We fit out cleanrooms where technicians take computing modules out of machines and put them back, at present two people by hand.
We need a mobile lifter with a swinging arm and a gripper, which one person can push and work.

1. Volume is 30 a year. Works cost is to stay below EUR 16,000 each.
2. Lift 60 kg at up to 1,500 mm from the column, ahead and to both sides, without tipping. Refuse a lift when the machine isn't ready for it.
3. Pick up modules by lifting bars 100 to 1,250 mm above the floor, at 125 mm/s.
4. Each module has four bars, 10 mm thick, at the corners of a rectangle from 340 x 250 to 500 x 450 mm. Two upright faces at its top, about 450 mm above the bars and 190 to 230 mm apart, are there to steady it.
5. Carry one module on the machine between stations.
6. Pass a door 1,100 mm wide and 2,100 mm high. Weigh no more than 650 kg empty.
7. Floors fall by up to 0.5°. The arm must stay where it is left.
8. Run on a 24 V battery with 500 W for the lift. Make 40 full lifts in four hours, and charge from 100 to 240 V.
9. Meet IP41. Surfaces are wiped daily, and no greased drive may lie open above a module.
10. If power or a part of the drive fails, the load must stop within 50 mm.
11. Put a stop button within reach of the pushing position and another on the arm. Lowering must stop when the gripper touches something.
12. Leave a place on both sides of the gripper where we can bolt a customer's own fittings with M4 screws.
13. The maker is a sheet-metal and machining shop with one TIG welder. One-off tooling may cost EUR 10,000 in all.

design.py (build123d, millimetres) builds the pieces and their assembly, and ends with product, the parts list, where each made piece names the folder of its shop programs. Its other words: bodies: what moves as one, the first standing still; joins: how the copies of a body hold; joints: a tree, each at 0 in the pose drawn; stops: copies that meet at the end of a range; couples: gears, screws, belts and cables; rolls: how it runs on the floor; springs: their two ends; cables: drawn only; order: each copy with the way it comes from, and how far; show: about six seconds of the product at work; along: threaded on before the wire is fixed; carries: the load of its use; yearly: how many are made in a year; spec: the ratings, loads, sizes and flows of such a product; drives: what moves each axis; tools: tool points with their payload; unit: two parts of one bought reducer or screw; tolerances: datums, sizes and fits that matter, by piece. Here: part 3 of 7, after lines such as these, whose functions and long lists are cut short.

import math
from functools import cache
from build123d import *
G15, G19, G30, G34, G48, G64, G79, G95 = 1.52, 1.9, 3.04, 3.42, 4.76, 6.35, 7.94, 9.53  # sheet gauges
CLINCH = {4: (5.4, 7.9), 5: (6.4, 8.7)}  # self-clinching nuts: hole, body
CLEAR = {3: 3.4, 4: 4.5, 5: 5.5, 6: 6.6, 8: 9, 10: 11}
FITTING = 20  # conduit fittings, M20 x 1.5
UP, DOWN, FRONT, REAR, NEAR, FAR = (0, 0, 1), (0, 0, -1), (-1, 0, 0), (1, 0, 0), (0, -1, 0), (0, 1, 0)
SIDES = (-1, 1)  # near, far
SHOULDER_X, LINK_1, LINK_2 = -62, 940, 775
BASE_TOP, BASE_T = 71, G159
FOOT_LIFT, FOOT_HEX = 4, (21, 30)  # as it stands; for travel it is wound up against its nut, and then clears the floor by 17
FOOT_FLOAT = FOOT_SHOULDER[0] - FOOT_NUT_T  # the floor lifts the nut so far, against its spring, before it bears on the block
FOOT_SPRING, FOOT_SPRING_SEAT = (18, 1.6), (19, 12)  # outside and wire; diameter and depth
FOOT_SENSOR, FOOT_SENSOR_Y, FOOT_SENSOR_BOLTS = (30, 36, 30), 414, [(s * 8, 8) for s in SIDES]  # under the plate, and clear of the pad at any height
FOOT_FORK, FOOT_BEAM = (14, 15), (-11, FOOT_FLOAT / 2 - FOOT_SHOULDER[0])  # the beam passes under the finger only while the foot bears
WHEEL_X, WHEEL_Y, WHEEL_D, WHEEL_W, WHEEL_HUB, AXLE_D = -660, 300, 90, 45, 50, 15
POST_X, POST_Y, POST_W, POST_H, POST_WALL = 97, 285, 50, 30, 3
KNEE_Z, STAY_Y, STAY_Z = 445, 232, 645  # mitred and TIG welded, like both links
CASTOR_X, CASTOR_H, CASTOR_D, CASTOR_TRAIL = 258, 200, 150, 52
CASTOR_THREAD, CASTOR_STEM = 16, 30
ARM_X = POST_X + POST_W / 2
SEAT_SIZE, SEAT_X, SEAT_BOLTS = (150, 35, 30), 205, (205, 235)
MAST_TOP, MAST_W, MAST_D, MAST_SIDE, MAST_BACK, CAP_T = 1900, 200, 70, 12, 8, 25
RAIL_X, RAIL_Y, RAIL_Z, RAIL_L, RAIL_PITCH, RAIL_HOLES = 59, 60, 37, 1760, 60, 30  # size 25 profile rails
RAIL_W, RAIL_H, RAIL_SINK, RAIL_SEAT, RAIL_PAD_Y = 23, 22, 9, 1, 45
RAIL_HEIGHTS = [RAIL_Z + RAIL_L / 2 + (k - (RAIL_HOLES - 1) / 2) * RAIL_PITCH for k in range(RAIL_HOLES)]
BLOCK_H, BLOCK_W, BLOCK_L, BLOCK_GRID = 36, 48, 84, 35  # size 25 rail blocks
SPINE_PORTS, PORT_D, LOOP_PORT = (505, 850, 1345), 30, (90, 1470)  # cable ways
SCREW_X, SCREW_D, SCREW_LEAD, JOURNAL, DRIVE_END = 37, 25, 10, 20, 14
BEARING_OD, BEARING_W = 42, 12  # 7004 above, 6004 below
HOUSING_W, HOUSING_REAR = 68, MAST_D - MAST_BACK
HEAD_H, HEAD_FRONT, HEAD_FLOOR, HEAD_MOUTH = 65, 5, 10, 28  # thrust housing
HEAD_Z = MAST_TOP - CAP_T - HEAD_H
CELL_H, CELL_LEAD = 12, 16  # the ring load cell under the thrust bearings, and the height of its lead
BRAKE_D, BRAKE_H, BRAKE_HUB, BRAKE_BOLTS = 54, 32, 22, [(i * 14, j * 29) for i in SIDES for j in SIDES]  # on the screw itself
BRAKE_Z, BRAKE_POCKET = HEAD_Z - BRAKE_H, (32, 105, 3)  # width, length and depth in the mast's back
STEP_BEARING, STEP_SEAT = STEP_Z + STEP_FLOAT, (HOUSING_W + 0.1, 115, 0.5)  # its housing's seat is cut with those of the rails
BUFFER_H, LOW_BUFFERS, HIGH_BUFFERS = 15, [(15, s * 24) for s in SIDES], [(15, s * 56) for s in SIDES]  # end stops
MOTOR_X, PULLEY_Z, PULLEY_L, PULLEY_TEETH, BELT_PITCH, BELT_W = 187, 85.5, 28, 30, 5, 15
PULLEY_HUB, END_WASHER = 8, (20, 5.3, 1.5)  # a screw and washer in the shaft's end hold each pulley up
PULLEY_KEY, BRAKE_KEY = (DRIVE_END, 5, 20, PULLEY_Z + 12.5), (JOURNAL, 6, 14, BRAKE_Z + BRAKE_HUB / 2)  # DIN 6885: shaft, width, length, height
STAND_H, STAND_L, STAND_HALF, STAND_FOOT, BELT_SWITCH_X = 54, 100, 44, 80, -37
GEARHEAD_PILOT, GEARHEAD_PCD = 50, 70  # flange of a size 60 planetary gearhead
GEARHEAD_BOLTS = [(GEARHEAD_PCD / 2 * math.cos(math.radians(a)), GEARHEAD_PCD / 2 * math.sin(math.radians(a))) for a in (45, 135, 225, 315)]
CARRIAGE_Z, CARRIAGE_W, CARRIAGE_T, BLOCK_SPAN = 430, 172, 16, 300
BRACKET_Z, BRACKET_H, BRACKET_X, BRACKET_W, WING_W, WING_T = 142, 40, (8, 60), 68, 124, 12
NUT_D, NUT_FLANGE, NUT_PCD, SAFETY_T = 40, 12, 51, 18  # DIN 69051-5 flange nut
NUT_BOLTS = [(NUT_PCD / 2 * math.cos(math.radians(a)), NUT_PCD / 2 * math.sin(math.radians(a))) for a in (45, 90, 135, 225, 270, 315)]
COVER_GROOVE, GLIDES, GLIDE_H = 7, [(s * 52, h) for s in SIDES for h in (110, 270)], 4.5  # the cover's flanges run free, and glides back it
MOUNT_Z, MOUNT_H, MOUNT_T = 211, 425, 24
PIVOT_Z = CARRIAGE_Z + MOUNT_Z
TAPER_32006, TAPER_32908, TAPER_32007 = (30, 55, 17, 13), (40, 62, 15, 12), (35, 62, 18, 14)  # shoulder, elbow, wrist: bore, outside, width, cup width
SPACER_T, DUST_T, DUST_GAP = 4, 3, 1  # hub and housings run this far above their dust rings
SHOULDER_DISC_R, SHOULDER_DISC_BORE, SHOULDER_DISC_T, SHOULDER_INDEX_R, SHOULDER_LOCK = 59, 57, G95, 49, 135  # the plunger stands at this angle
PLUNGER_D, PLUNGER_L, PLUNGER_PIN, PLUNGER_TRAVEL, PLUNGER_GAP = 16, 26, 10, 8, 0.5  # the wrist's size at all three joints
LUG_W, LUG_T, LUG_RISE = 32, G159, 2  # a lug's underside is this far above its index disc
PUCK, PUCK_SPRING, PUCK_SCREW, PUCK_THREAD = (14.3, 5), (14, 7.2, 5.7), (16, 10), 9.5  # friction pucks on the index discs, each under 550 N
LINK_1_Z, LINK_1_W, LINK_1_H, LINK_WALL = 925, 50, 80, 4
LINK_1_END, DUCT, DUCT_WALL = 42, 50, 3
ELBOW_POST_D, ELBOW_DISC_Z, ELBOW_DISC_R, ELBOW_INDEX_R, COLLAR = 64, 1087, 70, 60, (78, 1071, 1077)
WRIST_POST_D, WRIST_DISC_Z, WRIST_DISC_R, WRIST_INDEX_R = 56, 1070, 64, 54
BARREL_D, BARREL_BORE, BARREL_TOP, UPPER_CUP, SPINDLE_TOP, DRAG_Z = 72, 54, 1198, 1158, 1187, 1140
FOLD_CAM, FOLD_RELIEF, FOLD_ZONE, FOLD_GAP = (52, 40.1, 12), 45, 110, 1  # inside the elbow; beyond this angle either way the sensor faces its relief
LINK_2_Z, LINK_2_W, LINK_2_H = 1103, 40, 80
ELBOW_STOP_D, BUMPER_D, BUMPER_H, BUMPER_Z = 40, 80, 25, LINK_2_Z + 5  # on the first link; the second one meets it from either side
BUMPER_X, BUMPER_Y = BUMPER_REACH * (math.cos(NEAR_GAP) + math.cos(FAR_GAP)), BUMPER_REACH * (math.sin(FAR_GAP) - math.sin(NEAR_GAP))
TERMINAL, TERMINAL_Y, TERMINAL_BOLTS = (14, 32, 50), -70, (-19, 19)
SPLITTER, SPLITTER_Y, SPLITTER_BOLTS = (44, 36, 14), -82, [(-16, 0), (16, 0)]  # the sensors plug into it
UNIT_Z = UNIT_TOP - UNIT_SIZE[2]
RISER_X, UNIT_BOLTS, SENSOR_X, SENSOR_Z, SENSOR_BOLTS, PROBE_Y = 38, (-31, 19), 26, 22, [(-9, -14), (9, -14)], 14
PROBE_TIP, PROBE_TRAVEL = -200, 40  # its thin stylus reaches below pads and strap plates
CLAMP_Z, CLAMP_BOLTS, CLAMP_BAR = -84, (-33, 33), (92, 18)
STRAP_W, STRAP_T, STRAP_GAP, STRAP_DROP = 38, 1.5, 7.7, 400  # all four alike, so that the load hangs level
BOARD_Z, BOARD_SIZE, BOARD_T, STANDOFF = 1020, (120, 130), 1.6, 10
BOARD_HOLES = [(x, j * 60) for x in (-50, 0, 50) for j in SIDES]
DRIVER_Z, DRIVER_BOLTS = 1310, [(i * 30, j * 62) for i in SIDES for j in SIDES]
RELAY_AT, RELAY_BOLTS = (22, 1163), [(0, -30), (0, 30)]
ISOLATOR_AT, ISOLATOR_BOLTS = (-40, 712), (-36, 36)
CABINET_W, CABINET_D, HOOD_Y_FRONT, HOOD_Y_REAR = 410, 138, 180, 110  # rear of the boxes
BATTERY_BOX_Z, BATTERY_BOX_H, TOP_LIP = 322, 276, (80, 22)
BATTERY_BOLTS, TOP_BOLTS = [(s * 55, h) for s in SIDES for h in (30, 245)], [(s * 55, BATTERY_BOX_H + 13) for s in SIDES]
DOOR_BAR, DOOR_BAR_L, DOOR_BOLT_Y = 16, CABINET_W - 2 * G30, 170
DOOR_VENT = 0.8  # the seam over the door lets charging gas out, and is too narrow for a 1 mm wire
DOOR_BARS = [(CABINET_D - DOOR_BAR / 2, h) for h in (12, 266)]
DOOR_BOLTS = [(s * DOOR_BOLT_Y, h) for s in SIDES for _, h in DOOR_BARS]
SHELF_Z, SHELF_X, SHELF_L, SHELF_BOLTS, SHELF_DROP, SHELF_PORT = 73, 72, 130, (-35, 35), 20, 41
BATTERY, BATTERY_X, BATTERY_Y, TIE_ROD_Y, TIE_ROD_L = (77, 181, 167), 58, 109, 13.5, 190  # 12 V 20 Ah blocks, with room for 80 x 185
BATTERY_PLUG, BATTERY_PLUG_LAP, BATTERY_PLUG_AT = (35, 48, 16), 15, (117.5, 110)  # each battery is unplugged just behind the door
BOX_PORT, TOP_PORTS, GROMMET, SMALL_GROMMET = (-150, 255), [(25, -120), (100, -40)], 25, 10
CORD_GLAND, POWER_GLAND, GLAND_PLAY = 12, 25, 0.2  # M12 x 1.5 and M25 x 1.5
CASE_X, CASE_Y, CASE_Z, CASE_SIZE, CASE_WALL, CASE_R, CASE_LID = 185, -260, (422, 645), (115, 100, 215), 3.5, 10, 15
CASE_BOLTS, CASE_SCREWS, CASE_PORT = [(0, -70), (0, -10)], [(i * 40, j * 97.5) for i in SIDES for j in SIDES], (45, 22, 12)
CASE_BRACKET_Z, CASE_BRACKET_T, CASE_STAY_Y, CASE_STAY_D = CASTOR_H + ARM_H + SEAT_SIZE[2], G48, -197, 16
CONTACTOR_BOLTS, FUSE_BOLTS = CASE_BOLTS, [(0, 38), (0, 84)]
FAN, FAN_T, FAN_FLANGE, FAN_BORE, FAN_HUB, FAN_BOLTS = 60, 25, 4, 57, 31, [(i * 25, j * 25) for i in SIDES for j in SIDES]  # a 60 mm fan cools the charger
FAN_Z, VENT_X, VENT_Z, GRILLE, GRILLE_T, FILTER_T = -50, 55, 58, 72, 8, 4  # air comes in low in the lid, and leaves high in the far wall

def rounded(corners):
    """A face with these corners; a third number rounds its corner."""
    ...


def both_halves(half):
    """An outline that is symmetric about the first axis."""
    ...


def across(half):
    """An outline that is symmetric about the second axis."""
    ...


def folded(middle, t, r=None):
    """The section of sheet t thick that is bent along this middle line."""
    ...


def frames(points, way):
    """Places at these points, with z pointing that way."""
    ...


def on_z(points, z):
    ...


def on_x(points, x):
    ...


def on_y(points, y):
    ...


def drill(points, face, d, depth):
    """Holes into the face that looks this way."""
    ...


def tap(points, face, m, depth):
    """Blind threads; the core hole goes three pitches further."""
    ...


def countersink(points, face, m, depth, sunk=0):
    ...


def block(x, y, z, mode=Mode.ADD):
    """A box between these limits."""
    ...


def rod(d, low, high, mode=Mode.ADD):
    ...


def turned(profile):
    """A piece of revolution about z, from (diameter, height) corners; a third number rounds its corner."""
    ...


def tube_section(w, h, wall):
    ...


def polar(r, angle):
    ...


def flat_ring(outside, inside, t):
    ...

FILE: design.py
def make_battery_box():
    t, w = G30, (CABINET_W - G30) / 2
    with BuildPart() as box:
        extrude(folded(both_halves([(CABINET_D, w), (t / 2, w)]), t), BATTERY_BOX_H)
        drill(on_x(BATTERY_BOLTS, 0), FRONT, CLEAR[5], t)
        drill([(0, 0, SPINE_PORTS[0] + BASE_TOP - BATTERY_BOX_Z)], FRONT, PORT_D, t)
        drill(on_x([BOX_PORT], 0), FRONT, GROMMET, t)
        for s in SIDES:
            drill(on_y(DOOR_BARS, s * CABINET_W / 2), (0, s, 0), CLEAR[5], t)
            drill([(SHELF_X + x, s * CABINET_W / 2, SHELF_Z - SHELF_DROP) for x in SHELF_BOLTS], (0, s, 0), CLEAR[5], t)
    return box.part


def make_battery_shelf():
    t, w = G30, CABINET_W / 2 - G30
    with BuildPart() as shelf:
        with BuildSketch(Plane.YZ):
            add(folded(across([(t / 2 - w, -SHELF_DROP - 10), (t / 2 - w, -t / 2)]), t))
        extrude(amount=SHELF_L / 2, both=True)
        drill([(BATTERY_X - SHELF_X, s * TIE_ROD_Y, 0) for s in SIDES], UP, CLEAR[6], t)
        drill([(SHELF_PORT, 0, 0)], UP, GROMMET, t)  # the motor's leads
        for s in SIDES:
            drill([(x, s * w, -SHELF_DROP) for x in SHELF_BOLTS], (0, s, 0), CLINCH[5][0], t)
    return shelf.part


def make_battery_clamp():
    t, w = G19, (BATTERY[0] + G19) / 2 + 1.5
    with BuildPart() as clamp:
        with BuildSketch(Plane.XZ):
            add(folded(across([(-w, -20), (-w, t / 2)]), t))
        extrude(amount=130, both=True)
        drill([(0, s * TIE_ROD_Y, t) for s in SIDES], UP, CLEAR[6], t)
    return clamp.part


def make_battery_top():
    """Stays on, with the leads that pass it, when the door comes off."""
    t, (lip, high), h = G15, TOP_LIP, BATTERY_BOX_H
    with BuildPart() as top:
        with BuildSketch(Plane.XZ):
            add(folded([(CABINET_D + t, h + t / 2), (t / 2, h + t / 2), (t / 2, h + high)], t))
        extrude(amount=CABINET_W / 2, both=True)
        for s in SIDES:
            block((0, 4), (s * lip, s * CABINET_W), (h, h + high), Mode.SUBTRACT)
        drill(on_x(TOP_BOLTS, t), REAR, CLEAR[5], t)
        for port, m in zip(TOP_PORTS, (CORD_GLAND, POWER_GLAND)):
            drill([(*port, h + t)], UP, m + GLAND_PLAY, t)
    return top.part


def make_door_bar():
    half = DOOR_BAR / 2
    with BuildPart() as bar:
        block((-half, half), (-DOOR_BAR_L / 2, DOOR_BAR_L / 2), (-half, half))
        for s in SIDES:
            tap([(0, s * DOOR_BAR_L / 2, 0)], (0, s, 0), 5, 12)
            tap([(half, s * DOOR_BOLT_Y, 0)], REAR, 4, 9)
    return bar.part


def make_battery_door():
    """With the door and the clamp off, each battery is unplugged, and slides out between the bars with its leads on."""
    with BuildPart() as door:
        with BuildSketch(Plane.YZ):
            add(rounded(across([(CABINET_W / 2, 0, 2), (CABINET_W / 2, BATTERY_BOX_H - DOOR_VENT, 2)])))
        extrude(amount=G15)
        drill(on_x(DOOR_BOLTS, G15), REAR, CLEAR[4], G15)
    return door.part


def make_enclosure_seat():
    l, w, h = SEAT_SIZE
    with BuildPart() as seat_block:
        block((-l / 2, l / 2), (-w / 2, w / 2), (0, h))
        drill([(x - SEAT_X, 0, h) for x in SEAT_BOLTS], UP, CLEAR[6], h)
    return seat_block.part


CASE_HOLES = [(y, z + CASE_Z[0]) for y, z in CONTACTOR_BOLTS + FUSE_BOLTS] + [(y, z + CASE_Z[1]) for y, z in CASE_BOLTS]


def make_enclosure_bracket():
    t, ear, stay = CASE_BRACKET_T, CASE_STAY_Y - CASE_Y, STAY_Z - CASE_BRACKET_Z
    with BuildPart() as bracket:
        with BuildSketch(Plane.XZ):
            add(folded([(90, t / 2), (-t / 2, t / 2), (-t / 2, stay + 15)], t))
        extrude(amount=ear + 12, both=True)
        with BuildSketch(Plane.YZ):
            add(rounded([(-42, -5), (42, -5), (42, stay - 25, 6), (ear + 12, stay - 12, 6), (ear + 12, stay + 15, 6), (-42, stay + 15, 6)]))
        extrude(amount=100, both=True, mode=Mode.INTERSECT)
        drill([(x - CASE_X, -POST_Y - CASE_Y, t) for x in SEAT_BOLTS], UP, CLEAR[6], t)
        drill([(0, ear, stay)], REAR, CLEAR[6], t)
        drill([(0, y, z - CASE_BRACKET_Z) for y, z in CASE_HOLES], REAR, CLEAR[5], t)
        drill([(0, CASE_PORT[1], CASE_Z[0] + CASE_PORT[2] - CASE_BRACKET_Z)], REAR, GROMMET, t)
    return bracket.part


CASE_STAY_L = CASE_X - CASE_BRACKET_T - ARM_X


def make_enclosure_stay():
    """From the near brace to the top of the bracket."""
    with BuildPart() as stay:
        rod(CASE_STAY_D, 0, CASE_STAY_L)
        tap([(0, 0, CASE_STAY_L)], UP, 6, 14)
    return stay.part


def make_logic_board():
    with BuildPart() as board:
        with BuildSketch():
            Rectangle(*BOARD_SIZE)
        extrude(amount=BOARD_T)
        drill(on_z(BOARD_HOLES, BOARD_T), UP, 3.2, BOARD_T)
    return board.part


# ================================================================ bought: fasteners
def socket(af, top, depth):
    with BuildSketch(Plane.XY.offset(top)) as key:
        RegularPolygon(af / 2, 6, major_radius=False)
    return Solid.extrude(key.sketch.face(), (0, 0, -depth))


def hexagon(af, low, high):
    return socket(af, high, high - low)


def screw(m, length, head, key):
    top = head[-1][1]
    with BuildPart() as piece:
        add(turned([(0, -length), (m - 1.2, -length), (m, 0.6 - length), *head, (0, top)]))
        add(socket(key, top, 0.5 * m), mode=Mode.SUBTRACT)
    return piece.part


@cache
def make_cap_screw(m, length):
    d, key = {3: (5.5, 2.5), 4: (7, 3), 5: (8.5, 4), 6: (10, 5), 8: (13, 6), 10: (16, 8)}[m]
    return screw(m, length, [(m, 0), (d, 0), (d, 0.9 * m), (d - 0.2 * m, m)], key)


@cache
def make_button_screw(m, length):
    d, key = {3: (5.7, 2), 4: (7.6, 2.5), 5: (9.5, 3), 6: (10.5, 4), 8: (14, 5), 10: (17.5, 6)}[m]
    return screw(m, length, [(m, 0), (d, 0), (d, 0.08 * m), (0.82 * d, 0.4 * m, 0.4 * m), (1.3 * key, 0.55 * m)], key)


@cache
def make_countersunk_screw(m, length):
    return screw(m, length, [(m, -0.62 * m), (2.24 * m, 0)], {3: 2, 5: 3, 10: 6}[m])


@cache
def make_set_screw(m, length):
    return screw(m, length, [(m, 0)], m / 2)


PAD_SHOULDER, RAIL_SHOULDER = (5, 6), (10, 9.5)  # length of shoulder and of thread


@cache
def make_guide_screw(length, thread):
    return screw(5, thread, [(5, 0), (6, 0), (6, length), (10, length), (10, length + 4), (9, length + 4.5)], 3)


DRAG_L = 16


def make_drag_screw():
    return screw(4, 0, [(4, 2), (8, 2), (8, DRAG_L)], 4)


@cache
def make_friction_puck():
    d, h = PUCK
    return turned([(0, 0), (d - 0.6, 0), (d, 0.3), (d, h), (0, h)])


@cache
def make_puck_spring():
    # six discs that face each other by turns are drawn as one ring of their fitted length
    return flat_ring(*PUCK_SPRING)


def make_skid_bolt():
    with BuildPart() as bolt:
        rod(8, -20, 0)
        add(hexagon(13, 0, 5.3))
    return bolt.part


@cache
def make_tie_rod():
    return turned([(0, 0), (6, 0), (6, -TIE_ROD_L), (0, -TIE_ROD_L)])


@cache
def make_nut(m, af, h):
    with BuildPart() as nut:
        add(hexagon(af, 0, h))
        add(turned([(m, 0), (af, 0), (1.2 * af, 0.1 * af), (1.2 * af, h - 0.1 * af), (af, h), (m, h)]), mode=Mode.INTERSECT)
    return nut.part


def make_plunger_nut():
    return make_nut(PLUNGER_D, 24, 8)


@cache
def make_lock_nut(m):
    af, h, whole = {4: (7, 3.2, 5), 5: (8, 4.7, 6.2)}[m]
    with BuildPart() as nut:
        add(make_nut(m, af, h))
        add(turned([(m, h), (0.94 * af, h), (0.94 * af, whole - 0.5), (0.8 * af, whole), (m, whole)]))
    return nut.part


@cache
def make_clinch_nut(m):
    hole, body = CLINCH[m]
    return turned([(m, -0.9), (hole, -0.9), (hole, 0), (body, 0), (body, 2), (m, 2)])


@cache
def make_ring_nut(m, d, h):
    """Round, with four slots for a hook spanner."""
    with BuildPart() as nut:
        rod(d, 0, h)
        rod(m, 0, h, Mode.SUBTRACT)
        with PolarLocations(d / 2, 4):
            Box((d - m) / 4, d / 9, 2 * h, mode=Mode.SUBTRACT)
    return nut.part


@cache
def make_washer(d, bore, t):
    return flat_ring(d, bore, t)


@cache
def make_dowel(d, length):
    c = d / 10
    return turned([(0, 0), (d - 2 * c, 0), (d, c), (d, length - c), (d - 2 * c, length), (0, length)])

@cache
def make_standoff():
    with BuildPart() as standoff:
        add(hexagon(5.5, 0, STANDOFF))
        rod(3, -6, 0)
        drill([(0, 0, STANDOFF)], UP, 3, 6)
    return standoff.part


@cache
def make_star_knob(stud):
    with BuildPart() as knob:
        with BuildSketch(Plane.XY.offset(10)) as star:
            Circle(16)
            with PolarLocations(21, 7):
                Circle(7, mode=Mode.SUBTRACT)
            fillet(star.vertices(), 2)
        extrude(amount=11)
        add(turned([(0, 0), (34, 0), (34, 17), (22, 21, 12), (0, 21)]), mode=Mode.INTERSECT)
        rod(12, 0, 10)
        rod(6, -stud, 0)
    return knob.part


@cache
def make_key(key):
    """About its shaft's axis, at its height."""
    shaft, w, length, z = key
    with BuildPart() as piece:
        with BuildSketch(Plane.YZ.offset((shaft - w - 1) / 2)):
            with Locations((0, z)):
                SlotOverall(length, w, rotation=90)
        extrude(amount=w)
    return piece.part


def keyed_bore(key, length):
    shaft, w = key[:2]
    rod(shaft, 0, length, Mode.SUBTRACT)
    block((0, (shaft + w) / 2 - 0.2), (-w / 2, w / 2), (0, length), Mode.SUBTRACT)


def make_circlip():
    with BuildPart() as clip:
        with BuildSketch():
            with Locations((0.5, 0)):
                Circle(11.8)
            with Locations((-11.4, 0)):
                RectangleRounded(4.6, 11.6, 1.5)
            Circle(9.5, mode=Mode.SUBTRACT)
            with Locations((-12, 0)):
                Rectangle(8, 3.6, mode=Mode.SUBTRACT)
        extrude(amount=1.2)
    return clip.part


# ================================================================ bought: bearings, guides, drive
def taper_race(bearing, grow):
    """The raceway, from the cup's back to its face."""
    bore, d, _, cup = bearing
    return [((bore + d) / 2 + 2 + grow, 0), (d - 3 + grow, cup)]


@cache
def make_cup(bearing):
    _, d, _, cup = bearing
    return turned([(d, cup), (d, 0.7), (d - 1.4, 0), *taper_race(bearing, 0.08)])


@cache
def make_cone(bearing):
    # rollers and cage are one ring with the cone
    bore, d, width, cup = bearing
    (small, _), (large, _) = taper_race(bearing, 0)
    step = 1.5 * (large - small) / cup
    return turned([(bore, 0), (bore + 6, 0), (bore + 6, 1.5), (small + step, 1.5), (large, cup), (large, width - 2), (bore + 12, width - 2), (bore + 12, width), (bore + 1.4, width), (bore, width - 0.7)])


@cache
def make_inner_ring():
    return flat_ring(27, JOURNAL, BEARING_W)


@cache
def make_outer_ring():
    # balls and shields are one with the ring
    return turned([(27.1, 0.3), (36, 0.3), (36, 0), (BEARING_OD, 0), (BEARING_OD, BEARING_W), (36, BEARING_W), (36, BEARING_W - 0.3), (27.1, BEARING_W - 0.3)])


def rail_section(play):
    w, waist = RAIL_W / 2 + play, 8.3 + play
    return rounded(across([(w, -play), (w, 10), (waist, 13), (waist, 15), (w, 17.5), (w, RAIL_H - 1 + play), (w - 1, RAIL_H + play)]))


@cache
def make_profile_rail():
    with BuildPart() as rail:
        with BuildSketch(Plane.YZ):
            add(rail_section(0))
        extrude(amount=RAIL_L / 2, both=True)
        holes = [(h - RAIL_Z - RAIL_L / 2, 0, RAIL_H) for h in RAIL_HEIGHTS]
        drill(holes, UP, 7, RAIL_H)
        drill(holes, UP, 11, RAIL_SINK)
    return rail.part


BLOCK_TAPS = [(i * BLOCK_GRID / 2, j * BLOCK_GRID / 2, BLOCK_H) for i in SIDES for j in SIDES]


@cache
def make_rail_block():
    with BuildPart() as piece:
        block((-29, 29), (-BLOCK_W / 2, BLOCK_W / 2), (5.5, BLOCK_H))
        block((-BLOCK_L / 2, BLOCK_L / 2), (0.7 - BLOCK_W / 2, BLOCK_W / 2 - 0.7), (5.5, BLOCK_H - 1.5))
        with BuildSketch(Plane.YZ):
            add(rail_section(0.05))
        extrude(amount=BLOCK_L, both=True, mode=Mode.SUBTRACT)
        drill(BLOCK_TAPS, UP, 6, 8)
    return piece.part


SCREW_FOOT, SCREW_HEAD = STEP_BEARING + BEARING_W, HEAD_Z + HEAD_FLOOR + CELL_H  # the faces of its bearings
SCREW_NUT = SCREW_HEAD + 2 * BEARING_W
SCREW_TOP = SCREW_NUT + 11
SHAFT_TIP, END_THREAD = PULLEY_Z + 0.5, 12  # screw and gearhead end short of the pulley's face, so that the washer clamps it
PULLEY_SEAT = [(0, SHAFT_TIP), (DRIVE_END - 1, SHAFT_TIP), (DRIVE_END, SHAFT_TIP + 0.5), (DRIVE_END, PULLEY_Z + PULLEY_L)]


def make_ball_screw():
    """Heights from the floor."""
    clip = STEP_BEARING - 1.3
    with BuildPart() as shaft:
        add(turned([*PULLEY_SEAT, (JOURNAL, PULLEY_Z + PULLEY_L), (JOURNAL, clip), (19, clip), (19, STEP_BEARING), (JOURNAL, STEP_BEARING),
                    (JOURNAL, SCREW_FOOT), (SCREW_D, SCREW_FOOT), (SCREW_D, BRAKE_Z), (JOURNAL, BRAKE_Z), (JOURNAL, SCREW_TOP - 1), (JOURNAL - 2, SCREW_TOP), (0, SCREW_TOP)]))
        add([make_key(PULLEY_KEY), make_key(BRAKE_KEY)], mode=Mode.SUBTRACT)
        drill([(0, 0, SHAFT_TIP)], DOWN, 5, END_THREAD)
    return shaft.part


BRAKE_PLATE, BRAKE_GAP, BRAKE_EAR = 7.7, 0.3, 4


def make_brake_stator():
    """Its magnet pulls the armature on; the coil cancels the magnet."""
    with BuildPart() as stator:
        with BuildSketch(Plane.XY.offset(BRAKE_H)):
            RectangleRounded(37, HOUSING_W - 1, 4.5)
        extrude(amount=-BRAKE_EAR)
        add(turned([(31, BRAKE_PLATE + BRAKE_GAP), (BRAKE_D, BRAKE_PLATE + BRAKE_GAP), (BRAKE_D, BRAKE_H), (31, BRAKE_H)]))
        rod(31, 0, BRAKE_H, Mode.SUBTRACT)
        drill(on_z(BRAKE_BOLTS, BRAKE_H), UP, CLEAR[4], BRAKE_EAR)
    return stator.part


def make_brake_rotor():
    with BuildPart() as rotor:
        rod(BRAKE_D, 0, BRAKE_PLATE)
        rod(30, 0, BRAKE_HUB)
        keyed_bore(BRAKE_KEY, BRAKE_HUB)
    return rotor.part


def make_load_cell():
    """Its rim bears the outer rings, and so all that hangs on the screw."""
    d = BEARING_OD - 0.1
    return turned([(27, 0), (d, 0), (d, CELL_H), (36, CELL_H), (36, CELL_H - 1), (27, CELL_H - 1)])


def nut_flange(t):
    with BuildPart() as flange:
        rod(62, -t, 0)
        block((-24, 24), (-31, 31), (-t, 0), Mode.INTERSECT)
        drill(on_z(NUT_BOLTS, 0), UP, CLEAR[6], t)
    return flange.part


NUT_L = 85


def make_ball_nut():
    with BuildPart() as nut:
        add(nut_flange(NUT_FLANGE))
        rod(NUT_D - 0.02, 0, NUT_L - NUT_FLANGE)
        rod(SCREW_D, -NUT_FLANGE, NUT_L, Mode.SUBTRACT)
        drill([(24, 0, -NUT_FLANGE / 2)], REAR, 6, 2)  # flush grease nipple, DIN 3405
    return nut.part


def make_safety_nut():
    """Its thread reaches into the ball groove with 0.5 mm of axial play, and takes the load only if the balls are lost."""
    with BuildPart() as nut:
        add(nut_flange(SAFETY_T))
        rod(SCREW_D, -SAFETY_T, 0, Mode.SUBTRACT)
    return nut.part


END_BUFFER, GLIDE = (15, BUFFER_H, 4, 10), (12, GLIDE_H, 4, 8)


@cache
def make_buffer(d, h, m, stud):
    return turned([(0, -stud), (m, -stud), (m, 0), (d, 0), (d, h, 1.5), (0, h)])


PULLEY_D, PULLEY_FLANGE, BELT_LAND, BELT_BACK = PULLEY_TEETH * BELT_PITCH / math.pi, 1.5, 0.57, 1.17


@cache
def make_pulley():
    rim = PULLEY_D / 2 - BELT_LAND
    with BuildPart() as pulley:
        with BuildSketch(Plane.XY.offset(PULLEY_HUB)):
            Circle(rim)
            with PolarLocations(rim, PULLEY_TEETH):
                SlotOverall(4.3, 3.1, mode=Mode.SUBTRACT)
        extrude(amount=PULLEY_L - PULLEY_HUB)
        rod(33, 0, PULLEY_HUB)
        rod(51, PULLEY_HUB, PULLEY_HUB + PULLEY_FLANGE)
        rod(51, PULLEY_L - PULLEY_FLANGE, PULLEY_L)
        keyed_bore(PULLEY_KEY, PULLEY_L)
        drill([(0, 16.5, PULLEY_HUB / 2)], FAR, 5, 16.5)
    return pulley.part


@cache
def make_pulley_screw():
    return screw(5, 0, [(5, 8)], 2.5)


def make_belt():
    span, inner = MOTOR_X - SCREW_X, PULLEY_D / 2 - BELT_LAND
    with BuildPart() as belt:
        with BuildSketch():
            SlotCenterToCenter(span, PULLEY_D + 2 * BELT_BACK)
            SlotCenterToCenter(span, 2 * inner, mode=Mode.SUBTRACT)
            with Locations(*[(k * BELT_PITCH, s * (inner - 0.4)) for s in SIDES for k in range(-12, 13)]):
                Circle(1.45)
        extrude(amount=BELT_W / 2, both=True)
    return belt.part


BELT_SIDE = PULLEY_D / 2 + BELT_BACK
BELT_SWITCH_L, BELT_SWITCH_NUT = 55, STAND_HALF + G48 / 2 - BELT_SIDE


def make_belt_switch():
    """From the belt's back, which holds its roller in; a slack or broken belt lets it out."""
    with BuildPart() as switch:
        add(turned([(7.06, 12), (12, 12), (12, 32), (16, 32), (16, BELT_SWITCH_L, 2), (0, BELT_SWITCH_L), (0, 24), (7.06, 24)]))
        add(hexagon(17, BELT_SWITCH_NUT, BELT_SWITCH_NUT + 4))
        rod(7.06, 12, 24, Mode.SUBTRACT)
    return switch.part


def make_belt_switch_roller():
    with BuildPart() as roller:
        with Locations(*frames([(0, 0, 5)], REAR)):
            Cylinder(5, 4)
        rod(7, 4, 24)
    return roller.part


MOTOR_Z, MOTOR_H = BASE_TOP + STAND_H, 255


def make_lift_motor():
    """Gearhead, motor, brake and encoder, from the gearhead's face."""
    with BuildPart() as motor:
        for size, low, high in ((62, 0, 14), (80, 60, 185)):
            with BuildSketch(Plane.XY.offset(low)):
                RectangleRounded(size, size, size / 10)
            extrude(amount=high - low)
        rod(60, 14, 60)
        rod(76, 185, 230)
        rod(60, 230, MOTOR_H)
        rod(GEARHEAD_PILOT, -3, 0)
        rod(17.06, -3, 40, Mode.SUBTRACT)
        drill(on_z(GEARHEAD_BOLTS, 0), DOWN, 5, 10)
    return motor.part


def make_motor_shaft():
    """Heights from the floor."""
    with BuildPart() as shaft:
        add(turned([*PULLEY_SEAT, (17, PULLEY_Z + PULLEY_L), (17, MOTOR_Z + 39.9), (0, MOTOR_Z + 39.9)]))
        add(make_key(PULLEY_KEY), mode=Mode.SUBTRACT)
        drill([(0, 0, SHAFT_TIP)], DOWN, 5, END_THREAD)
    return shaft.part


@cache
def make_plunger_body():
    with BuildPart() as body:
        rod(PLUNGER_D, -PLUNGER_L, 0)
        add(hexagon(19, 0, 8))
        rod(PLUNGER_PIN + 0.04, -PLUNGER_L, 8, Mode.SUBTRACT)
    return body.part


@cache
def make_plunger():
    pin, tip = PLUNGER_PIN - 0.02, -PLUNGER_L - PLUNGER_TRAVEL
    return turned([(0, tip), (pin - 1, tip), (pin, tip + 0.5), (pin, 8), (20, 8), (19, 26, 4), (31, 30, 1.5), (31, 36, 2), (0, 37)])


def make_elbow_bumper():
    return turned([(10.5, 0), (BUMPER_D, 0, 3), (BUMPER_D, BUMPER_H, 3), (10.5, BUMPER_H)])


# ================================================================ bought: wheels and feet
WHEEL_RIM = 68


@cache
def make_front_tyre():
    return turned([(WHEEL_RIM, -WHEEL_W / 2), (WHEEL_D, -WHEEL_W / 2, 6), (WHEEL_D, WHEEL_W / 2, 6), (WHEEL_RIM, WHEEL_W / 2)])


@cache
def make_front_wheel():
    hub, side = WHEEL_HUB / 2 - 0.1, WHEEL_W / 2
    return turned(both_halves([(AXLE_D, hub), (26, hub), (26, side - 1), (WHEEL_RIM, side - 1)]))


CASTOR_NECK, TYRE_W, CASTOR_RIM = 178, 40, 116
CASTOR_HOOD = [(-38, CASTOR_NECK, 8), (-36, 95, 90), (12, 16, 55), (112, 22, 50), (106, 112, 30), (66, 132, 8), (50, 152, 4), (50, CASTOR_NECK, 4)]
PEDAL_PIN, PEDAL_TONGUE, PEDAL_SWING = (40, 0, 166), 15, 8
PEDAL = [(53, 156.5, 1), (53, 176, 6), (92, 154, 3), (92, 148.5, 2)]


@cache
def make_castor_head():
    """Heights from the floor."""
    return turned([(0, CASTOR_NECK - 20), (30, CASTOR_NECK - 20), (30, CASTOR_NECK), (76, CASTOR_NECK), (76, CASTOR_H - 4, 5), (34, CASTOR_H - 2), (34, CASTOR_H),
                   (CASTOR_THREAD, CASTOR_H), (CASTOR_THREAD, CASTOR_H + CASTOR_STEM), (0, CASTOR_H + CASTOR_STEM)])


@cache
def make_castor_fork():
    axle = (CASTOR_TRAIL, 0, CASTOR_D / 2)
    with BuildPart() as fork:
        with BuildSketch(Plane.XZ):
            add(rounded(CASTOR_HOOD))
        extrude(amount=40, both=True)
        with BuildSketch():  # the hood is round in front, and its cheeks are domed
            add(rounded(both_halves([(-38, 38, 37.9), (55, 38, 120), (120, 27)])))
        extrude(amount=CASTOR_NECK, mode=Mode.INTERSECT)
        with BuildSketch(Plane.YZ):
            add(rounded(across([(25, 10), (39, 85, 200), (39, CASTOR_NECK + 1)])))
        extrude(amount=130, both=True, mode=Mode.INTERSECT)
        with Locations(*frames([axle], FAR)):
            Cylinder(CASTOR_D / 2 + 2, TYRE_W + 3, mode=Mode.SUBTRACT)
            Cylinder(6, TYRE_W + 3)
        rod(30.06, CASTOR_NECK - 20, CASTOR_NECK, Mode.SUBTRACT)
        block((31, 60), (-PEDAL_TONGUE - 0.2, PEDAL_TONGUE + 0.2), (145, CASTOR_NECK), Mode.SUBTRACT)
        with Locations(*frames([PEDAL_PIN], FAR)):
            Cylinder(3, 2 * PEDAL_TONGUE + 1)
    return fork.part


@cache
def make_castor_pedal():
    """Trodden down, it bears on the tyre and locks the swivel."""
    x, _, z = PEDAL_PIN
    with BuildPart() as pedal:
        extrude(Plane.XZ * rounded(PEDAL), 33, both=True)
        extrude(Plane.XZ * rounded([(x - 7, z - 6, 5), (x - 7, z + 6, 5), (56, z + 6), (56, z - 6)]), PEDAL_TONGUE, both=True)
        drill([(x, PEDAL_TONGUE, z)], FAR, 6.06, 2 * PEDAL_TONGUE)
    return pedal.part


@cache
def make_castor_wheel():
    return turned(both_halves([(12.06, TYRE_W / 2 + 1.4), (30, TYRE_W / 2 + 1.4), (30, TYRE_W / 2 - 2), (CASTOR_RIM, TYRE_W / 2 - 2), (CASTOR_RIM, TYRE_W / 2), (CASTOR_D, TYRE_W / 2, 13)]))


FOOT_TOP = 143


@cache
def make_levelling_foot():
    """Heights from the floor."""
    with BuildPart() as foot:
        add(turned([(0, FOOT_LIFT), (55, FOOT_LIFT, 2), (55, 17, 5), (26, FOOT_HEX[0]), (12, FOOT_HEX[0]), (12, FOOT_TOP - 1), (10, FOOT_TOP), (0, FOOT_TOP)]))
        add(hexagon(22, *FOOT_HEX))
    return foot.part


FOOT_SPRING_L = FOOT_FLOAT + FOOT_SPRING_SEAT[1]


@cache
def make_foot_spring():
    d, wire = FOOT_SPRING
    return flat_ring(d, d - 2 * wire, FOOT_SPRING_L)


@cache
def make_foot_sensor():
    """From the base plate's underside; its beam crosses the fork in its outer end."""
    (w, l, h), (gap, depth) = FOOT_SENSOR, FOOT_FORK
    with BuildPart() as sensor:
        with BuildSketch():
            RectangleRounded(w, l, 3)
            with Locations((0, (depth - l) / 2)):
                Rectangle(gap, depth, mode=Mode.SUBTRACT)
        extrude(amount=-h)
        for s in SIDES:
            drill([(s * gap / 2, *FOOT_BEAM)], (-s, 0, 0), 1, 0.5)
        drill(on_z(FOOT_SENSOR_BOLTS, 0), UP, CLEAR[4], h)
    return sensor.part


# ================================================================ bought: straps and hooks
HOOK_BAR = 6


@cache
def make_strap():
    """Doubled through the hook and stitched to an eye; both ends lie under the clamp bar, and a stitched hem above it can't pull through."""
    top, back, eye = CLAMP_Z + CLAMP_BAR[1], -STRAP_T - 0.02, HOOK_BAR + STRAP_T - STRAP_DROP
    with BuildPart() as webbing:
        with BuildSketch(Plane.XZ):
            add(folded([(0, top), (0, -STRAP_DROP), (-STRAP_GAP, -STRAP_DROP), (-STRAP_GAP, eye), (back, eye), (back, -186), (-30, -170), (-30, -146), (back, CLAMP_Z - 15), (back, top)], STRAP_T, STRAP_T))
        extrude(amount=STRAP_W / 2, both=True)
        for low, high in ((top - 28, top), (eye + 3, eye + 60)):  # box stitches
            block((-STRAP_T, 0), (-STRAP_W / 2, STRAP_W / 2), (low, high))
        block((-3.5 * STRAP_T, 0), (-STRAP_W / 2, STRAP_W / 2), (CLAMP_Z + CLAMP_BAR[1] / 2, top))
    return webbing.part


@cache
def make_strap_keeper():
    with BuildPart() as keeper:
        with BuildSketch():
            RectangleRounded(2 * STRAP_T + 7, STRAP_W + 6, 3)
            Rectangle(2 * STRAP_T, STRAP_W + 1, mode=Mode.SUBTRACT)
        extrude(amount=5)
    return keeper.part


PRONG_Y, PRONG_D, PRONG_R, PRONG_Z, PRONG_TIP = 20, 7, 13, -94, -60.3
GATE_PIN, GATE_WEB, GATE_SWING = (-6, 0, -38), 5, 40


@cache
def make_hook():
    """About the bar that lies in the strap; the gate faces the load, and its lever away."""
    with BuildPart() as hook:
        with BuildSketch(Plane.YZ):
            add(rounded(across([(25, HOOK_BAR / 2, 4), (25, -66, 3)])))
            with Locations((0, -HOOK_BAR / 2 - 6)):
                RectangleRounded(STRAP_W + 4, 12, 1.5, mode=Mode.SUBTRACT)
        extrude(amount=2, both=True)
        with BuildSketch(Plane.XZ):
            add(rounded([(-11, -32, 5), (18, -32, 2), (18, -82, 2), (5, -82, 2), (5, -60), (0, -60), (0, -44), (-11, -44, 5)]))
        extrude(amount=11, both=True)
        block((-15, 20), (-GATE_WEB - 0.2, GATE_WEB + 0.2), (-55, -28), Mode.SUBTRACT)
        drill([(10, 11, -48)], FAR, 5, 22)
        with Locations(*frames([GATE_PIN], FAR)):
            Cylinder(2, 24)
        for x, top in ((0, -58), (-2 * PRONG_R, PRONG_TIP)):
            with Locations(*[(x, s * PRONG_Y, 0) for s in SIDES]):
                rod(PRONG_D, PRONG_Z, top)
    return hook.part


@cache
def make_hook_gate():
    """The spring inside its hub holds it down on the prongs' tips; the lever behind lifts it."""
    with BuildPart() as gate:
        with BuildSketch(Plane.XZ):
            add(folded([(-13, -46.4), (-2 * PRONG_R, -62), (-2 * PRONG_R - 11, -32)], 3, 2))
        extrude(amount=23, both=True)
        with BuildSketch(Plane.XZ):
            add(rounded([(-17, -51.2), (-11, -33, 4), (6, -32, 3), (14, -12, 2), (25, -18, 2), (14, -40, 4), (-4, -43)]))
        extrude(amount=GATE_WEB, both=True)
        drill([(GATE_PIN[0], GATE_WEB, GATE_PIN[2])], FAR, 4.06, 2 * GATE_WEB)
    return gate.part


@cache
def make_hook_sleeve():
    """The padded bend of a prong."""
    with BuildPart() as sleeve:
        with BuildSketch():
            with Locations((PRONG_R, 0)):
                Circle(6.5)
        revolve(axis=Axis.Y, revolution_arc=180)
    return sleeve.part


# ================================================================ bought: electrics
FITTING_H, FITTING_THREAD = 10, 13


@cache
def make_conduit_fitting():
    with BuildPart() as fitting:
        add(hexagon(24, 0, 4))
        rod(FITTING, -FITTING_THREAD, 0)
        rod(24, 4, FITTING_H)
        rod(14, -FITTING_THREAD, FITTING_H, Mode.SUBTRACT)
    return fitting.part


CONDUIT_D, LOOP_D = 19, 24
COUPLING, SOCKET_H, MATING, PLUG_L, PLUG_ELBOW = 18, 16, 10, 44, 26  # the keyed round connectors of the harness, M18 x 1
PLUG_END = SOCKET_H - MATING + PLUG_L


@cache
def make_harness_socket(through=0):
    """Screws into a wall; a feed-through has a second barrel beyond a wall so thick."""
    with BuildPart() as piece:
        add(hexagon(24, 0, 4))
        rod(FITTING, -(through or FITTING_THREAD), 0)
        rod(COUPLING, -through - SOCKET_H if through else 0, SOCKET_H)
    return piece.part


@cache
def make_harness_plug(conduit):
    """From the wall that holds its socket; its back end clamps the conduit and grips the cable."""
    mouth, neck = SOCKET_H - MATING, PLUG_END - 14
    return turned([(COUPLING, mouth), (26, mouth), (26, neck - 2), (22, neck - 2), (22, neck), (conduit + 5, neck), (conduit + 5, PLUG_END, 1), (0, PLUG_END), (0, SOCKET_H), (COUPLING, SOCKET_H)])


def make_angled_harness_plug():
    """The conduit leaves along x."""
    with BuildPart() as plug:
        rod(26, SOCKET_H - MATING, PLUG_ELBOW + 13)
        rod(COUPLING, 0, SOCKET_H, Mode.SUBTRACT)
        with Locations(*frames([(0, 0, PLUG_ELBOW)], REAR)):
            rod(17, 0, 22)
            rod(CONDUIT_D + 5, 22, 36)
    return plug.part


SENSOR_PLUG_L, SENSOR_PLUG_THREAD = 26, 6
SPLITTER_PORTS = [((x, -SPLITTER[1] / 2, -SPLITTER[2] / 2), NEAR) for x in (-14, 14, 0)] + [((0, SPLITTER[1] / 2, -SPLITTER[2] / 2), FAR)]


def make_sensor_splitter():
    """From the keel's underside."""
    w, l, h = SPLITTER
    with BuildPart() as splitter:
        with BuildSketch():
            RectangleRounded(w, l, 2)
        extrude(amount=-h)
        drill(on_z(SPLITTER_BOLTS, 0), UP, CLEAR[4], h)
        for port, face in SPLITTER_PORTS:
            drill([port], face, 8, SENSOR_PLUG_THREAD + 1)
    return splitter.part


@cache
def make_sensor_plug():
    return turned([(0, -SENSOR_PLUG_THREAD), (8, -SENSOR_PLUG_THREAD), (8, 0), (10, 0), (10, 18), (7, SENSOR_PLUG_L), (0, SENSOR_PLUG_L)])


@cache
def make_grommet(hole, t):
    bore, lip = hole - (6 if hole > 20 else 3.5), hole + 5
    return turned([(bore, 2), (lip, 2, 1), (lip, 0), (hole, 0), (hole, -t), (hole + 2, -t), (hole, -t - 2), (bore, -t - 2)])


GLANDS = {CORD_GLAND: (15, 21, 7, 18, 5), POWER_GLAND: (30, 30, 9, 32, 6)}  # spanner size, height and thread; the nut's spanner size and height
CORD_WAY, POWER_WAYS = ((0, 0, 4),), ((-4, 0, 6), (4, 0, 6), (0, 6, 4))


@cache
def make_gland(m, ways):
    # body, seal and dome nut are one, drawn as tightened on the cables
    af, h, thread = GLANDS[m][:3]
    with BuildPart() as gland:
        add(turned([(0, -thread), (m, -thread), (m, 0), (af, 0), (af, 1), (m, 1), (m, 0.3 * h), (0.96 * af, 0.3 * h), (0.96 * af, h, 0.2 * af), (0, h)]))
        add([hexagon(af, 1, 0.24 * h), hexagon(af, 0.3 * h, 0.64 * h)])
        rod(0.7 * m, -thread, 0.24 * h, Mode.SUBTRACT)
        for x, y, d in ways:
            drill([(x, y, h)], UP, d, h)
    return gland.part


def make_gland_nut(m):
    return make_nut(m, *GLANDS[m][3:])


@cache
def make_snap_bush(hole, t):
    with BuildPart() as bush:
        add(turned([(hole - 3, 1.5), (hole + 4, 1.5, 1), (hole + 4, 0), (hole, 0), (hole, -t), (hole + 1, -t), (hole - 1, -t - 2), (hole - 3, -t - 2)]))
        block((0, hole), (-2, 2), (-t - 2, 1.5), Mode.SUBTRACT)
    return bush.part


PLUG_RIBS = (3, 7, 11)  # drawn as fitted: free, the ribs stand 0.5 further out


def make_tube_plug():
    bore = DUCT - 2 * DUCT_WALL
    with BuildPart() as plug:
        with BuildSketch():
            RectangleRounded(DUCT, DUCT, DUCT_WALL + 1)
        extrude(amount=3)
        with BuildSketch():
            add(tube_section(bore - 3, bore - 3, 1.6))
        extrude(amount=-14)
        for depth in PLUG_RIBS:
            with BuildSketch(Plane.XY.offset(-depth)):
                add(tube_section(bore + 0.08, bore + 0.08, 2))
            extrude(amount=-1.2)
    return plug.part


def make_edge_grommet():
    """On the lower lip of the first link's open end, where the harness leaves it."""
    with BuildPart() as strip:
        with BuildSketch(Plane.XZ):
            add(rounded([(8, 0), (8, -1.5), (-2, -1.5, 1.5), (-2, LINK_WALL + 2, 2), (8, LINK_WALL + 2), (8, LINK_WALL), (0, LINK_WALL), (0, 0)]))
        extrude(amount=LINK_1_W / 2 - LINK_WALL - 3, both=True)
    return strip.part


def make_snap_plug(d, t):
    with BuildPart() as plug:
        add(turned([(0, 1.5), (d + 5, 1.5, 1), (d + 5, 0), (d, 0), (d, -t), (d + 1.2, -t), (d - 1, -t - 2), (d - 2.7, -t - 2), (d - 2.7, 0), (0, 0)]))
        with Locations((0, 0, -t)), PolarLocations(d / 2, 6):
            Box(6, 3, 2 * t, mode=Mode.SUBTRACT)
    return plug.part


LIMIT_L = 32


@cache
def make_limit_switch():
    """From its sensing face, with its lock nut."""
    with BuildPart() as switch:
        rod(12, 0, LIMIT_L)
        add(hexagon(17, MAST_BACK, MAST_BACK + 4))
    return switch.part


FOLD_SENSOR_R, FOLD_SENSOR_L = FOLD_CAM[0] / 2 + FOLD_GAP, 30
FOLD_SENSOR_NUT = BARREL_D / 2 - FOLD_SENSOR_R


def make_fold_sensor():
    """From its sensing face, with its lock nut."""
    with BuildPart() as sensor:
        rod(8, 0, FOLD_SENSOR_L)
        add(hexagon(13, FOLD_SENSOR_NUT, FOLD_SENSOR_NUT + 4))
    return sensor.part


def panel_part(d, depth, front):
    return turned([(0, -depth), (d - 3, -depth), (d - 3, -16), (d, -16), (d, 0), *front])


@cache
def make_stop_button():
    return panel_part(16, 34, [(20, 0), (20, 5), (0, 5)])


@cache
def make_stop_button_head():
    return turned([(0, 5), (14, 5), (14, 12), (30, 12), (30, 20, 3), (0, 23)])


@cache
def make_push_button():
    return panel_part(22, 37, [(25, 0), (25, 1.2), (22, 2.2), (19.4, 2.2), (19.4, 1.6), (17, 1.6), (17, 2.5), (0, 2.5)])


def make_lever_switch():
    return panel_part(16, 34, [(26, 0), (26, 3), (20, 4), (12, 14), (8, 15), (8, 22), (13, 25), (13, 36, 4), (0, 37)])


def make_key_switch():
    with BuildPart() as switch:
        add(panel_part(22, 45, [(30, 0), (30, 9, 1), (0, 9)]))
        with BuildSketch(Plane.XZ):
            add(rounded(across([(4, 8), (4, 15), (11, 18, 3), (11, 38, 6)])))
        extrude(amount=1.2, both=True)
    return switch.part


def make_battery_gauge():
    return panel_part(52, 45, [(59, 0), (59, 5, 2), (48, 5), (48, 3), (0, 3)])


PENDANT = (36, 24, 52)


def make_pendant():
    w, d, h = PENDANT
    with BuildPart() as pendant:
        block((-w / 2, w / 2), (-d / 2, d / 2), (0, h))
        fillet(pendant.edges(), 4)
        rod(10, -14, 0)
        with Locations(*frames([(x, -d / 2, z) for x in (-8, 8) for z in (26, 41)], NEAR)):
            Cylinder(5, 2)
    return pendant.part


ISOLATOR_L, ISOLATOR_FLANGE = 143, 4


def make_isolator():
    with BuildPart() as isolator:
        with BuildSketch(Plane.YZ):
            RectangleRounded(50, 88, 8)
        extrude(amount=ISOLATOR_FLANGE)
        with BuildSketch(Plane.YZ):
            RectangleRounded(60, 53, 5)
        extrude(amount=ISOLATOR_L)
        block((ISOLATOR_L, ISOLATOR_L + 16), (-5, 5), (-22, 22))
        drill([(0, 0, z) for z in ISOLATOR_BOLTS], FRONT, CLEAR[5], ISOLATOR_FLANGE)
    return isolator.part


BATTERY_POLES = [(s * 24, BATTERY[1] / 2 - 14) for s in SIDES]


@cache
def make_battery():
    w, l, h = BATTERY
    with BuildPart() as battery:
        with BuildSketch():
            RectangleRounded(w, l, 4)
        extrude(amount=h)
        fillet(battery.faces().sort_by(Axis.Z)[-1].edges(), 2.5)
        with Locations(*BATTERY_POLES):
            rod(12, h, h + 4)
        drill(on_z(BATTERY_POLES, h + 4), UP, 5, 9)
    return battery.part


POLE_FUSE = (18, 12, 7)  # diameter, height, stud


@cache
def make_pole_terminal():
    """Fuse or plain terminal, under an insulating cap."""
    d, h, stud = POLE_FUSE
    return turned([(0, -stud), (5, -stud), (5, 0), (d, 0), (d, h, 1), (0, h)])


BATTERY_PLUG_END = BATTERY_PLUG[1] - BATTERY_PLUG_LAP / 2


@cache
def make_battery_plug():
    """From the middle of the mated pair; the other half is the same, turned over."""
    (w, _, h), lap = BATTERY_PLUG, BATTERY_PLUG_LAP / 2
    with BuildPart() as plug:
        with BuildSketch(Plane.XZ.offset(lap)):
            RectangleRounded(w, h, 2)
        extrude(amount=-BATTERY_PLUG[1])
        block((-w, w), (-lap, lap), (0, h), Mode.SUBTRACT)
    return plug.part


def case_shell(depth, closed):
    """A round-edged tray along x that is closed at x = depth if closed is true, else at x = 0, and open at the other end."""
    _, w, h = CASE_SIZE
    with BuildPart() as shell:
        with BuildSketch(Plane.YZ):
            RectangleRounded(w, h, CASE_R)
        extrude(amount=depth)
        fillet(shell.faces().sort_by(Axis.X)[-1 if closed else 0].edges(), 5)
        with BuildSketch(Plane.YZ.offset(-CASE_WALL if closed else CASE_WALL)):
            RectangleRounded(w - 2 * CASE_WALL, h - 2 * CASE_WALL, CASE_R - CASE_WALL)
        extrude(amount=depth, mode=Mode.SUBTRACT)
    return shell.part


def enclosure(holes, ports):
    depth = CASE_SIZE[0] - CASE_LID
    with BuildPart() as case:
        add(case_shell(depth, False))
        with BuildSketch(Plane.YZ.offset(CASE_WALL)):
            with Locations(*CASE_SCREWS):
                Circle(7.5)
        extrude(amount=depth - CASE_WALL)
        drill(on_x(CASE_SCREWS, depth), REAR, 4, 12)
        drill(on_x(holes, 0), FRONT, CLEAR[5], CASE_WALL)
        for point, face, d in ports:
            drill([point], face, d, CASE_WALL)
    return case.part


def make_contactor_enclosure():
    return enclosure(CONTACTOR_BOLTS + FUSE_BOLTS, [((0, *CASE_PORT[1:]), FRONT, GROMMET)])


def make_charger_enclosure():
    wall = CASE_SIZE[1] / 2
    vent = [((VENT_X, wall, VENT_Z), FAR, FAN_BORE)] + [((VENT_X + x, wall, VENT_Z + z), FAR, CLEAR[4]) for x, z in FAN_BOLTS]
    return enclosure(CASE_BOLTS, [((CASE_PORT[0], wall, CASE_PORT[2]), FAR, SMALL_GROMMET), *vent])


INLET_Z = 55
INLET_BOLTS = [(s * 20, INLET_Z) for s in SIDES]


def enclosure_lid(inlet):
    # its lip and gasket are left out
    with BuildPart() as lid:
        add(case_shell(CASE_LID, True))
        with BuildSketch(Plane.YZ):
            with Locations(*CASE_SCREWS):
                Circle(7.5)
        extrude(amount=CASE_LID - CASE_WALL)
        drill(on_x(CASE_SCREWS, CASE_LID), REAR, CLEAR[4], CASE_LID)
        drill(on_x(CASE_SCREWS, CASE_LID), REAR, 8, CASE_LID - 4)
        if inlet:  # IEC 60320 C18
            block((0, CASE_LID), (-13.9, 13.9), (INLET_Z - 16.1, INLET_Z + 16.1), Mode.SUBTRACT)
            drill(on_x(INLET_BOLTS, CASE_LID), REAR, CLEAR[3], CASE_WALL)
            drill([(CASE_LID, 0, FAN_Z)], REAR, FAN_BORE, CASE_WALL)
            drill([(CASE_LID, y, FAN_Z + z) for y, z in FAN_BOLTS], REAR, CLEAR[4], CASE_WALL)
    return lid.part


def make_contactor_lid():
    return enclosure_lid(False)


def make_charger_lid():
    return enclosure_lid(True)


FAN_STRUT = 3


def make_fan_frame():
    """From its outlet face."""
    with BuildPart() as frame:
        with BuildSketch(Plane.XY, Plane.XY.offset(FAN_T - FAN_FLANGE)):
            RectangleRounded(FAN, FAN, 4.2)
        extrude(amount=FAN_FLANGE)
        rod(FAN - 0.4, 0, FAN_T)
        rod(FAN_BORE, 0, FAN_T, Mode.SUBTRACT)
        rod(FAN_HUB, 0, FAN_STRUT)
        with Locations((0, 0, FAN_STRUT / 2)), PolarLocations((FAN_BORE + FAN_HUB) / 4, 3, -90):
            Box((FAN_BORE - FAN_HUB) / 2 + 2, 3.8, FAN_STRUT)
        rod(3, 0, FAN_T - 5)
        drill(on_z(FAN_BOLTS, FAN_T), UP, 4.3, FAN_T)
    return frame.part


def make_fan_rotor():
    low, high = FAN_STRUT + 0.1, FAN_T - 0.5
    with BuildPart() as rotor:
        with Locations((0, 0, (low + high) / 2)), PolarLocations((FAN_BORE + FAN_HUB) / 4 - 2, 7):
            Box((FAN_BORE - FAN_HUB) / 2 + 4, 1, 22, rotation=(40, 0, 0))
        rod(FAN_BORE - 1.6, low, high, Mode.INTERSECT)
        rod(FAN_HUB, low, high)
        rod(3.06, low, FAN_T - 5, Mode.SUBTRACT)
    return rotor.part


LOUVRES, LOUVRE_PITCH, LOUVRE_W, LOUVRE_GAP = 7, 7, 40, 4.5


@cache
def make_filter_grille():
    """Its back lies on the wall; y is up, and the louvres fall outward, so that drips run off."""
    fall = (GRILLE_T - FILTER_T) / 2
    with BuildPart() as grille:
        with BuildSketch():
            RectangleRounded(GRILLE, GRILLE, 5)
        extrude(amount=GRILLE_T)
        rod(FAN_BORE + 5, 0, FILTER_T, Mode.SUBTRACT)
        with BuildSketch(Plane.YZ):
            with GridLocations(LOUVRE_PITCH, 0, LOUVRES, 1):
                add(rounded([(s * LOUVRE_GAP / 2 + dy, z) for s, dy, z in ((-1, fall, FILTER_T), (1, fall, FILTER_T), (1, -fall, GRILLE_T), (-1, -fall, GRILLE_T))]))
        extrude(amount=LOUVRE_W / 2, both=True, mode=Mode.SUBTRACT)
        drill(on_z(FAN_BOLTS, GRILLE_T), UP, CLEAR[4], GRILLE_T)
    return grille.part


@cache
def make_filter_mat():
    return turned([(0, 0), (FAN_BORE + 5, 0), (FAN_BORE + 5, FILTER_T), (0, FILTER_T)])


def module(size, low, bolts):
    """An electric unit that is screwed on from behind."""
    depth, w, h = size
    with BuildPart() as unit:
        with BuildSketch(Plane.YZ):
            with Locations((0, low + h / 2)):
                RectangleRounded(w, h, 4)
        extrude(amount=depth)
        drill(on_x(bolts, 0), FRONT, 5, 14)
    return unit.part


CONTACTOR, FUSE_HOLDER, CHARGER = (55, 45, 72), (35, 26, 58), (54, 74, 160)


def make_contactor():
    return module(CONTACTOR, CONTACTOR_BOLTS[0][1] - 6, CONTACTOR_BOLTS)


def make_fuse_holder():
    return module(FUSE_HOLDER, FUSE_BOLTS[0][1] - 6, FUSE_BOLTS)


def make_charger():
    return module(CHARGER, CASE_BOLTS[0][1] - 12, CASE_BOLTS)


INLET_FLANGE = 3


def make_mains_inlet():
    with BuildPart() as inlet:
        with BuildSketch(Plane.YZ):
            add(rounded(across([(15.5, INLET_Z - 18, 2), (25, INLET_Z - 4, 4), (25, INLET_Z + 4, 4), (15.5, INLET_Z + 18, 2)])))
        extrude(amount=INLET_FLANGE)
        block((-24, 0), (-13.55, 13.55), (INLET_Z - 15.8, INLET_Z + 15.8))
        with BuildSketch(Plane.YZ.offset(INLET_FLANGE)):
            add(rounded(across([(12, INLET_Z - 3), (12, INLET_Z + 8), (7, INLET_Z + 13)])))
        extrude(amount=-16, mode=Mode.SUBTRACT)
        for y in (-7, 7):
            block((-13, 0), (y - 1, y + 1), (INLET_Z + 1, INLET_Z + 5))
        countersink(on_x(INLET_BOLTS, INLET_FLANGE), REAR, 3, INLET_FLANGE)
    return inlet.part


DRIVER, RELAY, DRIVER_FLANGE = (33, 72, 104), (85, 45, 46), 3

def flanged(size, length, bolts):
    """An electric unit that is screwed on by a flange above and below it."""
    depth, w, h = size
    with BuildPart() as piece:
        block((0, DRIVER_FLANGE), (-w / 2, w / 2), (-length / 2, length / 2))
        block((0, depth), (-w / 2, w / 2), (-h / 2, h / 2))
        drill(on_x(bolts, 0), FRONT, CLEAR[4], DRIVER_FLANGE)
    return piece.part


def make_motor_driver():
    return flanged(DRIVER, 140, DRIVER_BOLTS)


def make_safety_relay():
    return flanged(RELAY, 70, RELAY_BOLTS)


def make_terminal_block():
    return flanged((*TERMINAL[:2], 28), TERMINAL[2], [(0, z) for z in TERMINAL_BOLTS])


SENSOR_L, SENSOR_FLANGE = 36, 3


@cache
def make_load_sensor():
    """From the face of the sensor block."""
    with BuildPart() as sensor:
        with BuildSketch(Plane.XZ):
            add(rounded(across([(15, SENSOR_BOLTS[0][1] - 5, 4), (14, 0, 20), (9, 12, 8)])))
        extrude(amount=SENSOR_FLANGE)
        with Locations(*frames([(0, 0, 0)], NEAR)):
            rod(12, -SENSOR_L, 0)
            rod(16, 0, 8)
            rod(10, 6, 8, Mode.SUBTRACT)
        drill(on_y(SENSOR_BOLTS, 0), FAR, CLEAR[3], SENSOR_FLANGE)
    return sensor.part


def make_probe():
    """From the underside of the sensor block."""
    return turned([(3.06, -32), (7, -32, 1.5), (9, -14), (12, -12), (12, 30), (0, 30), (0, 28), (3.06, 28)])


def make_probe_stylus():
    tip, top = PROBE_TIP - UNIT_Z, 28 - PROBE_TRAVEL
    return turned([(0, tip), (5, tip, 2), (5, tip + 5, 0.8), (3, tip + 5), (3, top), (0, top)])


# ================================================================ places
def at(frame, points, way=UP):
    """Places at these points of a frame, with z pointing that way."""
    return [frame * place for place in frames(points, way)]


def sided(x, y, z):
    """The near copy and the far one, turned half round."""
    return [Pos(x, -y, z), Pos(x, y, z) * Rot(0, 0, 180)]


FLOOR, FLIP = Location(), Rot(180, 0, 0)
MAST_AT, SPINE_AT = Pos(0, 0, BASE_TOP), Pos(MAST_D, 0, BASE_TOP)
SCREW_AT, MOTOR_AT = Pos(SCREW_X, 0, 0), Pos(MOTOR_X, 0, 0)
ON_RAIL = Plane((0, 0, 0), x_dir=UP, z_dir=FRONT).location
CARRIAGE_AT, NUT_AT = Pos(0, 0, CARRIAGE_Z), Pos(SCREW_X, 0, CARRIAGE_Z + BRACKET_Z)
SHOULDER_AT, LINK_1_AT = Pos(SHOULDER_X, 0, PIVOT_Z), Pos(SHOULDER_X, 0, LINK_1_Z)
ELBOW_X = SHOULDER_X - LINK_1
ELBOW_AT, WRIST_AT, LINK_2_AT = Pos(ELBOW_X, 0, 0), Pos(ELBOW_X, -LINK_2, 0), Pos(ELBOW_X, 0, LINK_2_Z)
ELBOW_TOP, WRIST_TOP = ELBOW_DISC_Z + G64, WRIST_DISC_Z + G64  # of the index discs
JOINTS = [(ELBOW_AT, ELBOW_TOP), (WRIST_AT, WRIST_TOP)]
ELBOW_RACES, WRIST_RACES = ([joint * Pos(0, 0, disc + SPACER_T + bearing[2]) * FLIP, joint * Pos(0, 0, UPPER_CUP)] for (joint, disc), bearing in zip(JOINTS, (TAPER_32908, TAPER_32007)))
BUMPER_AT = ELBOW_AT * Pos(BUMPER_X, BUMPER_Y, BUMPER_Z)
LUGS = [SHOULDER_AT * Pos(*polar(SHOULDER_INDEX_R, SHOULDER_LOCK), MOUNT_H), *[joint * Pos(0, y, disc + LUG_RISE) for (joint, disc), y in zip(JOINTS, (ELBOW_INDEX_R, -WRIST_INDEX_R))]]
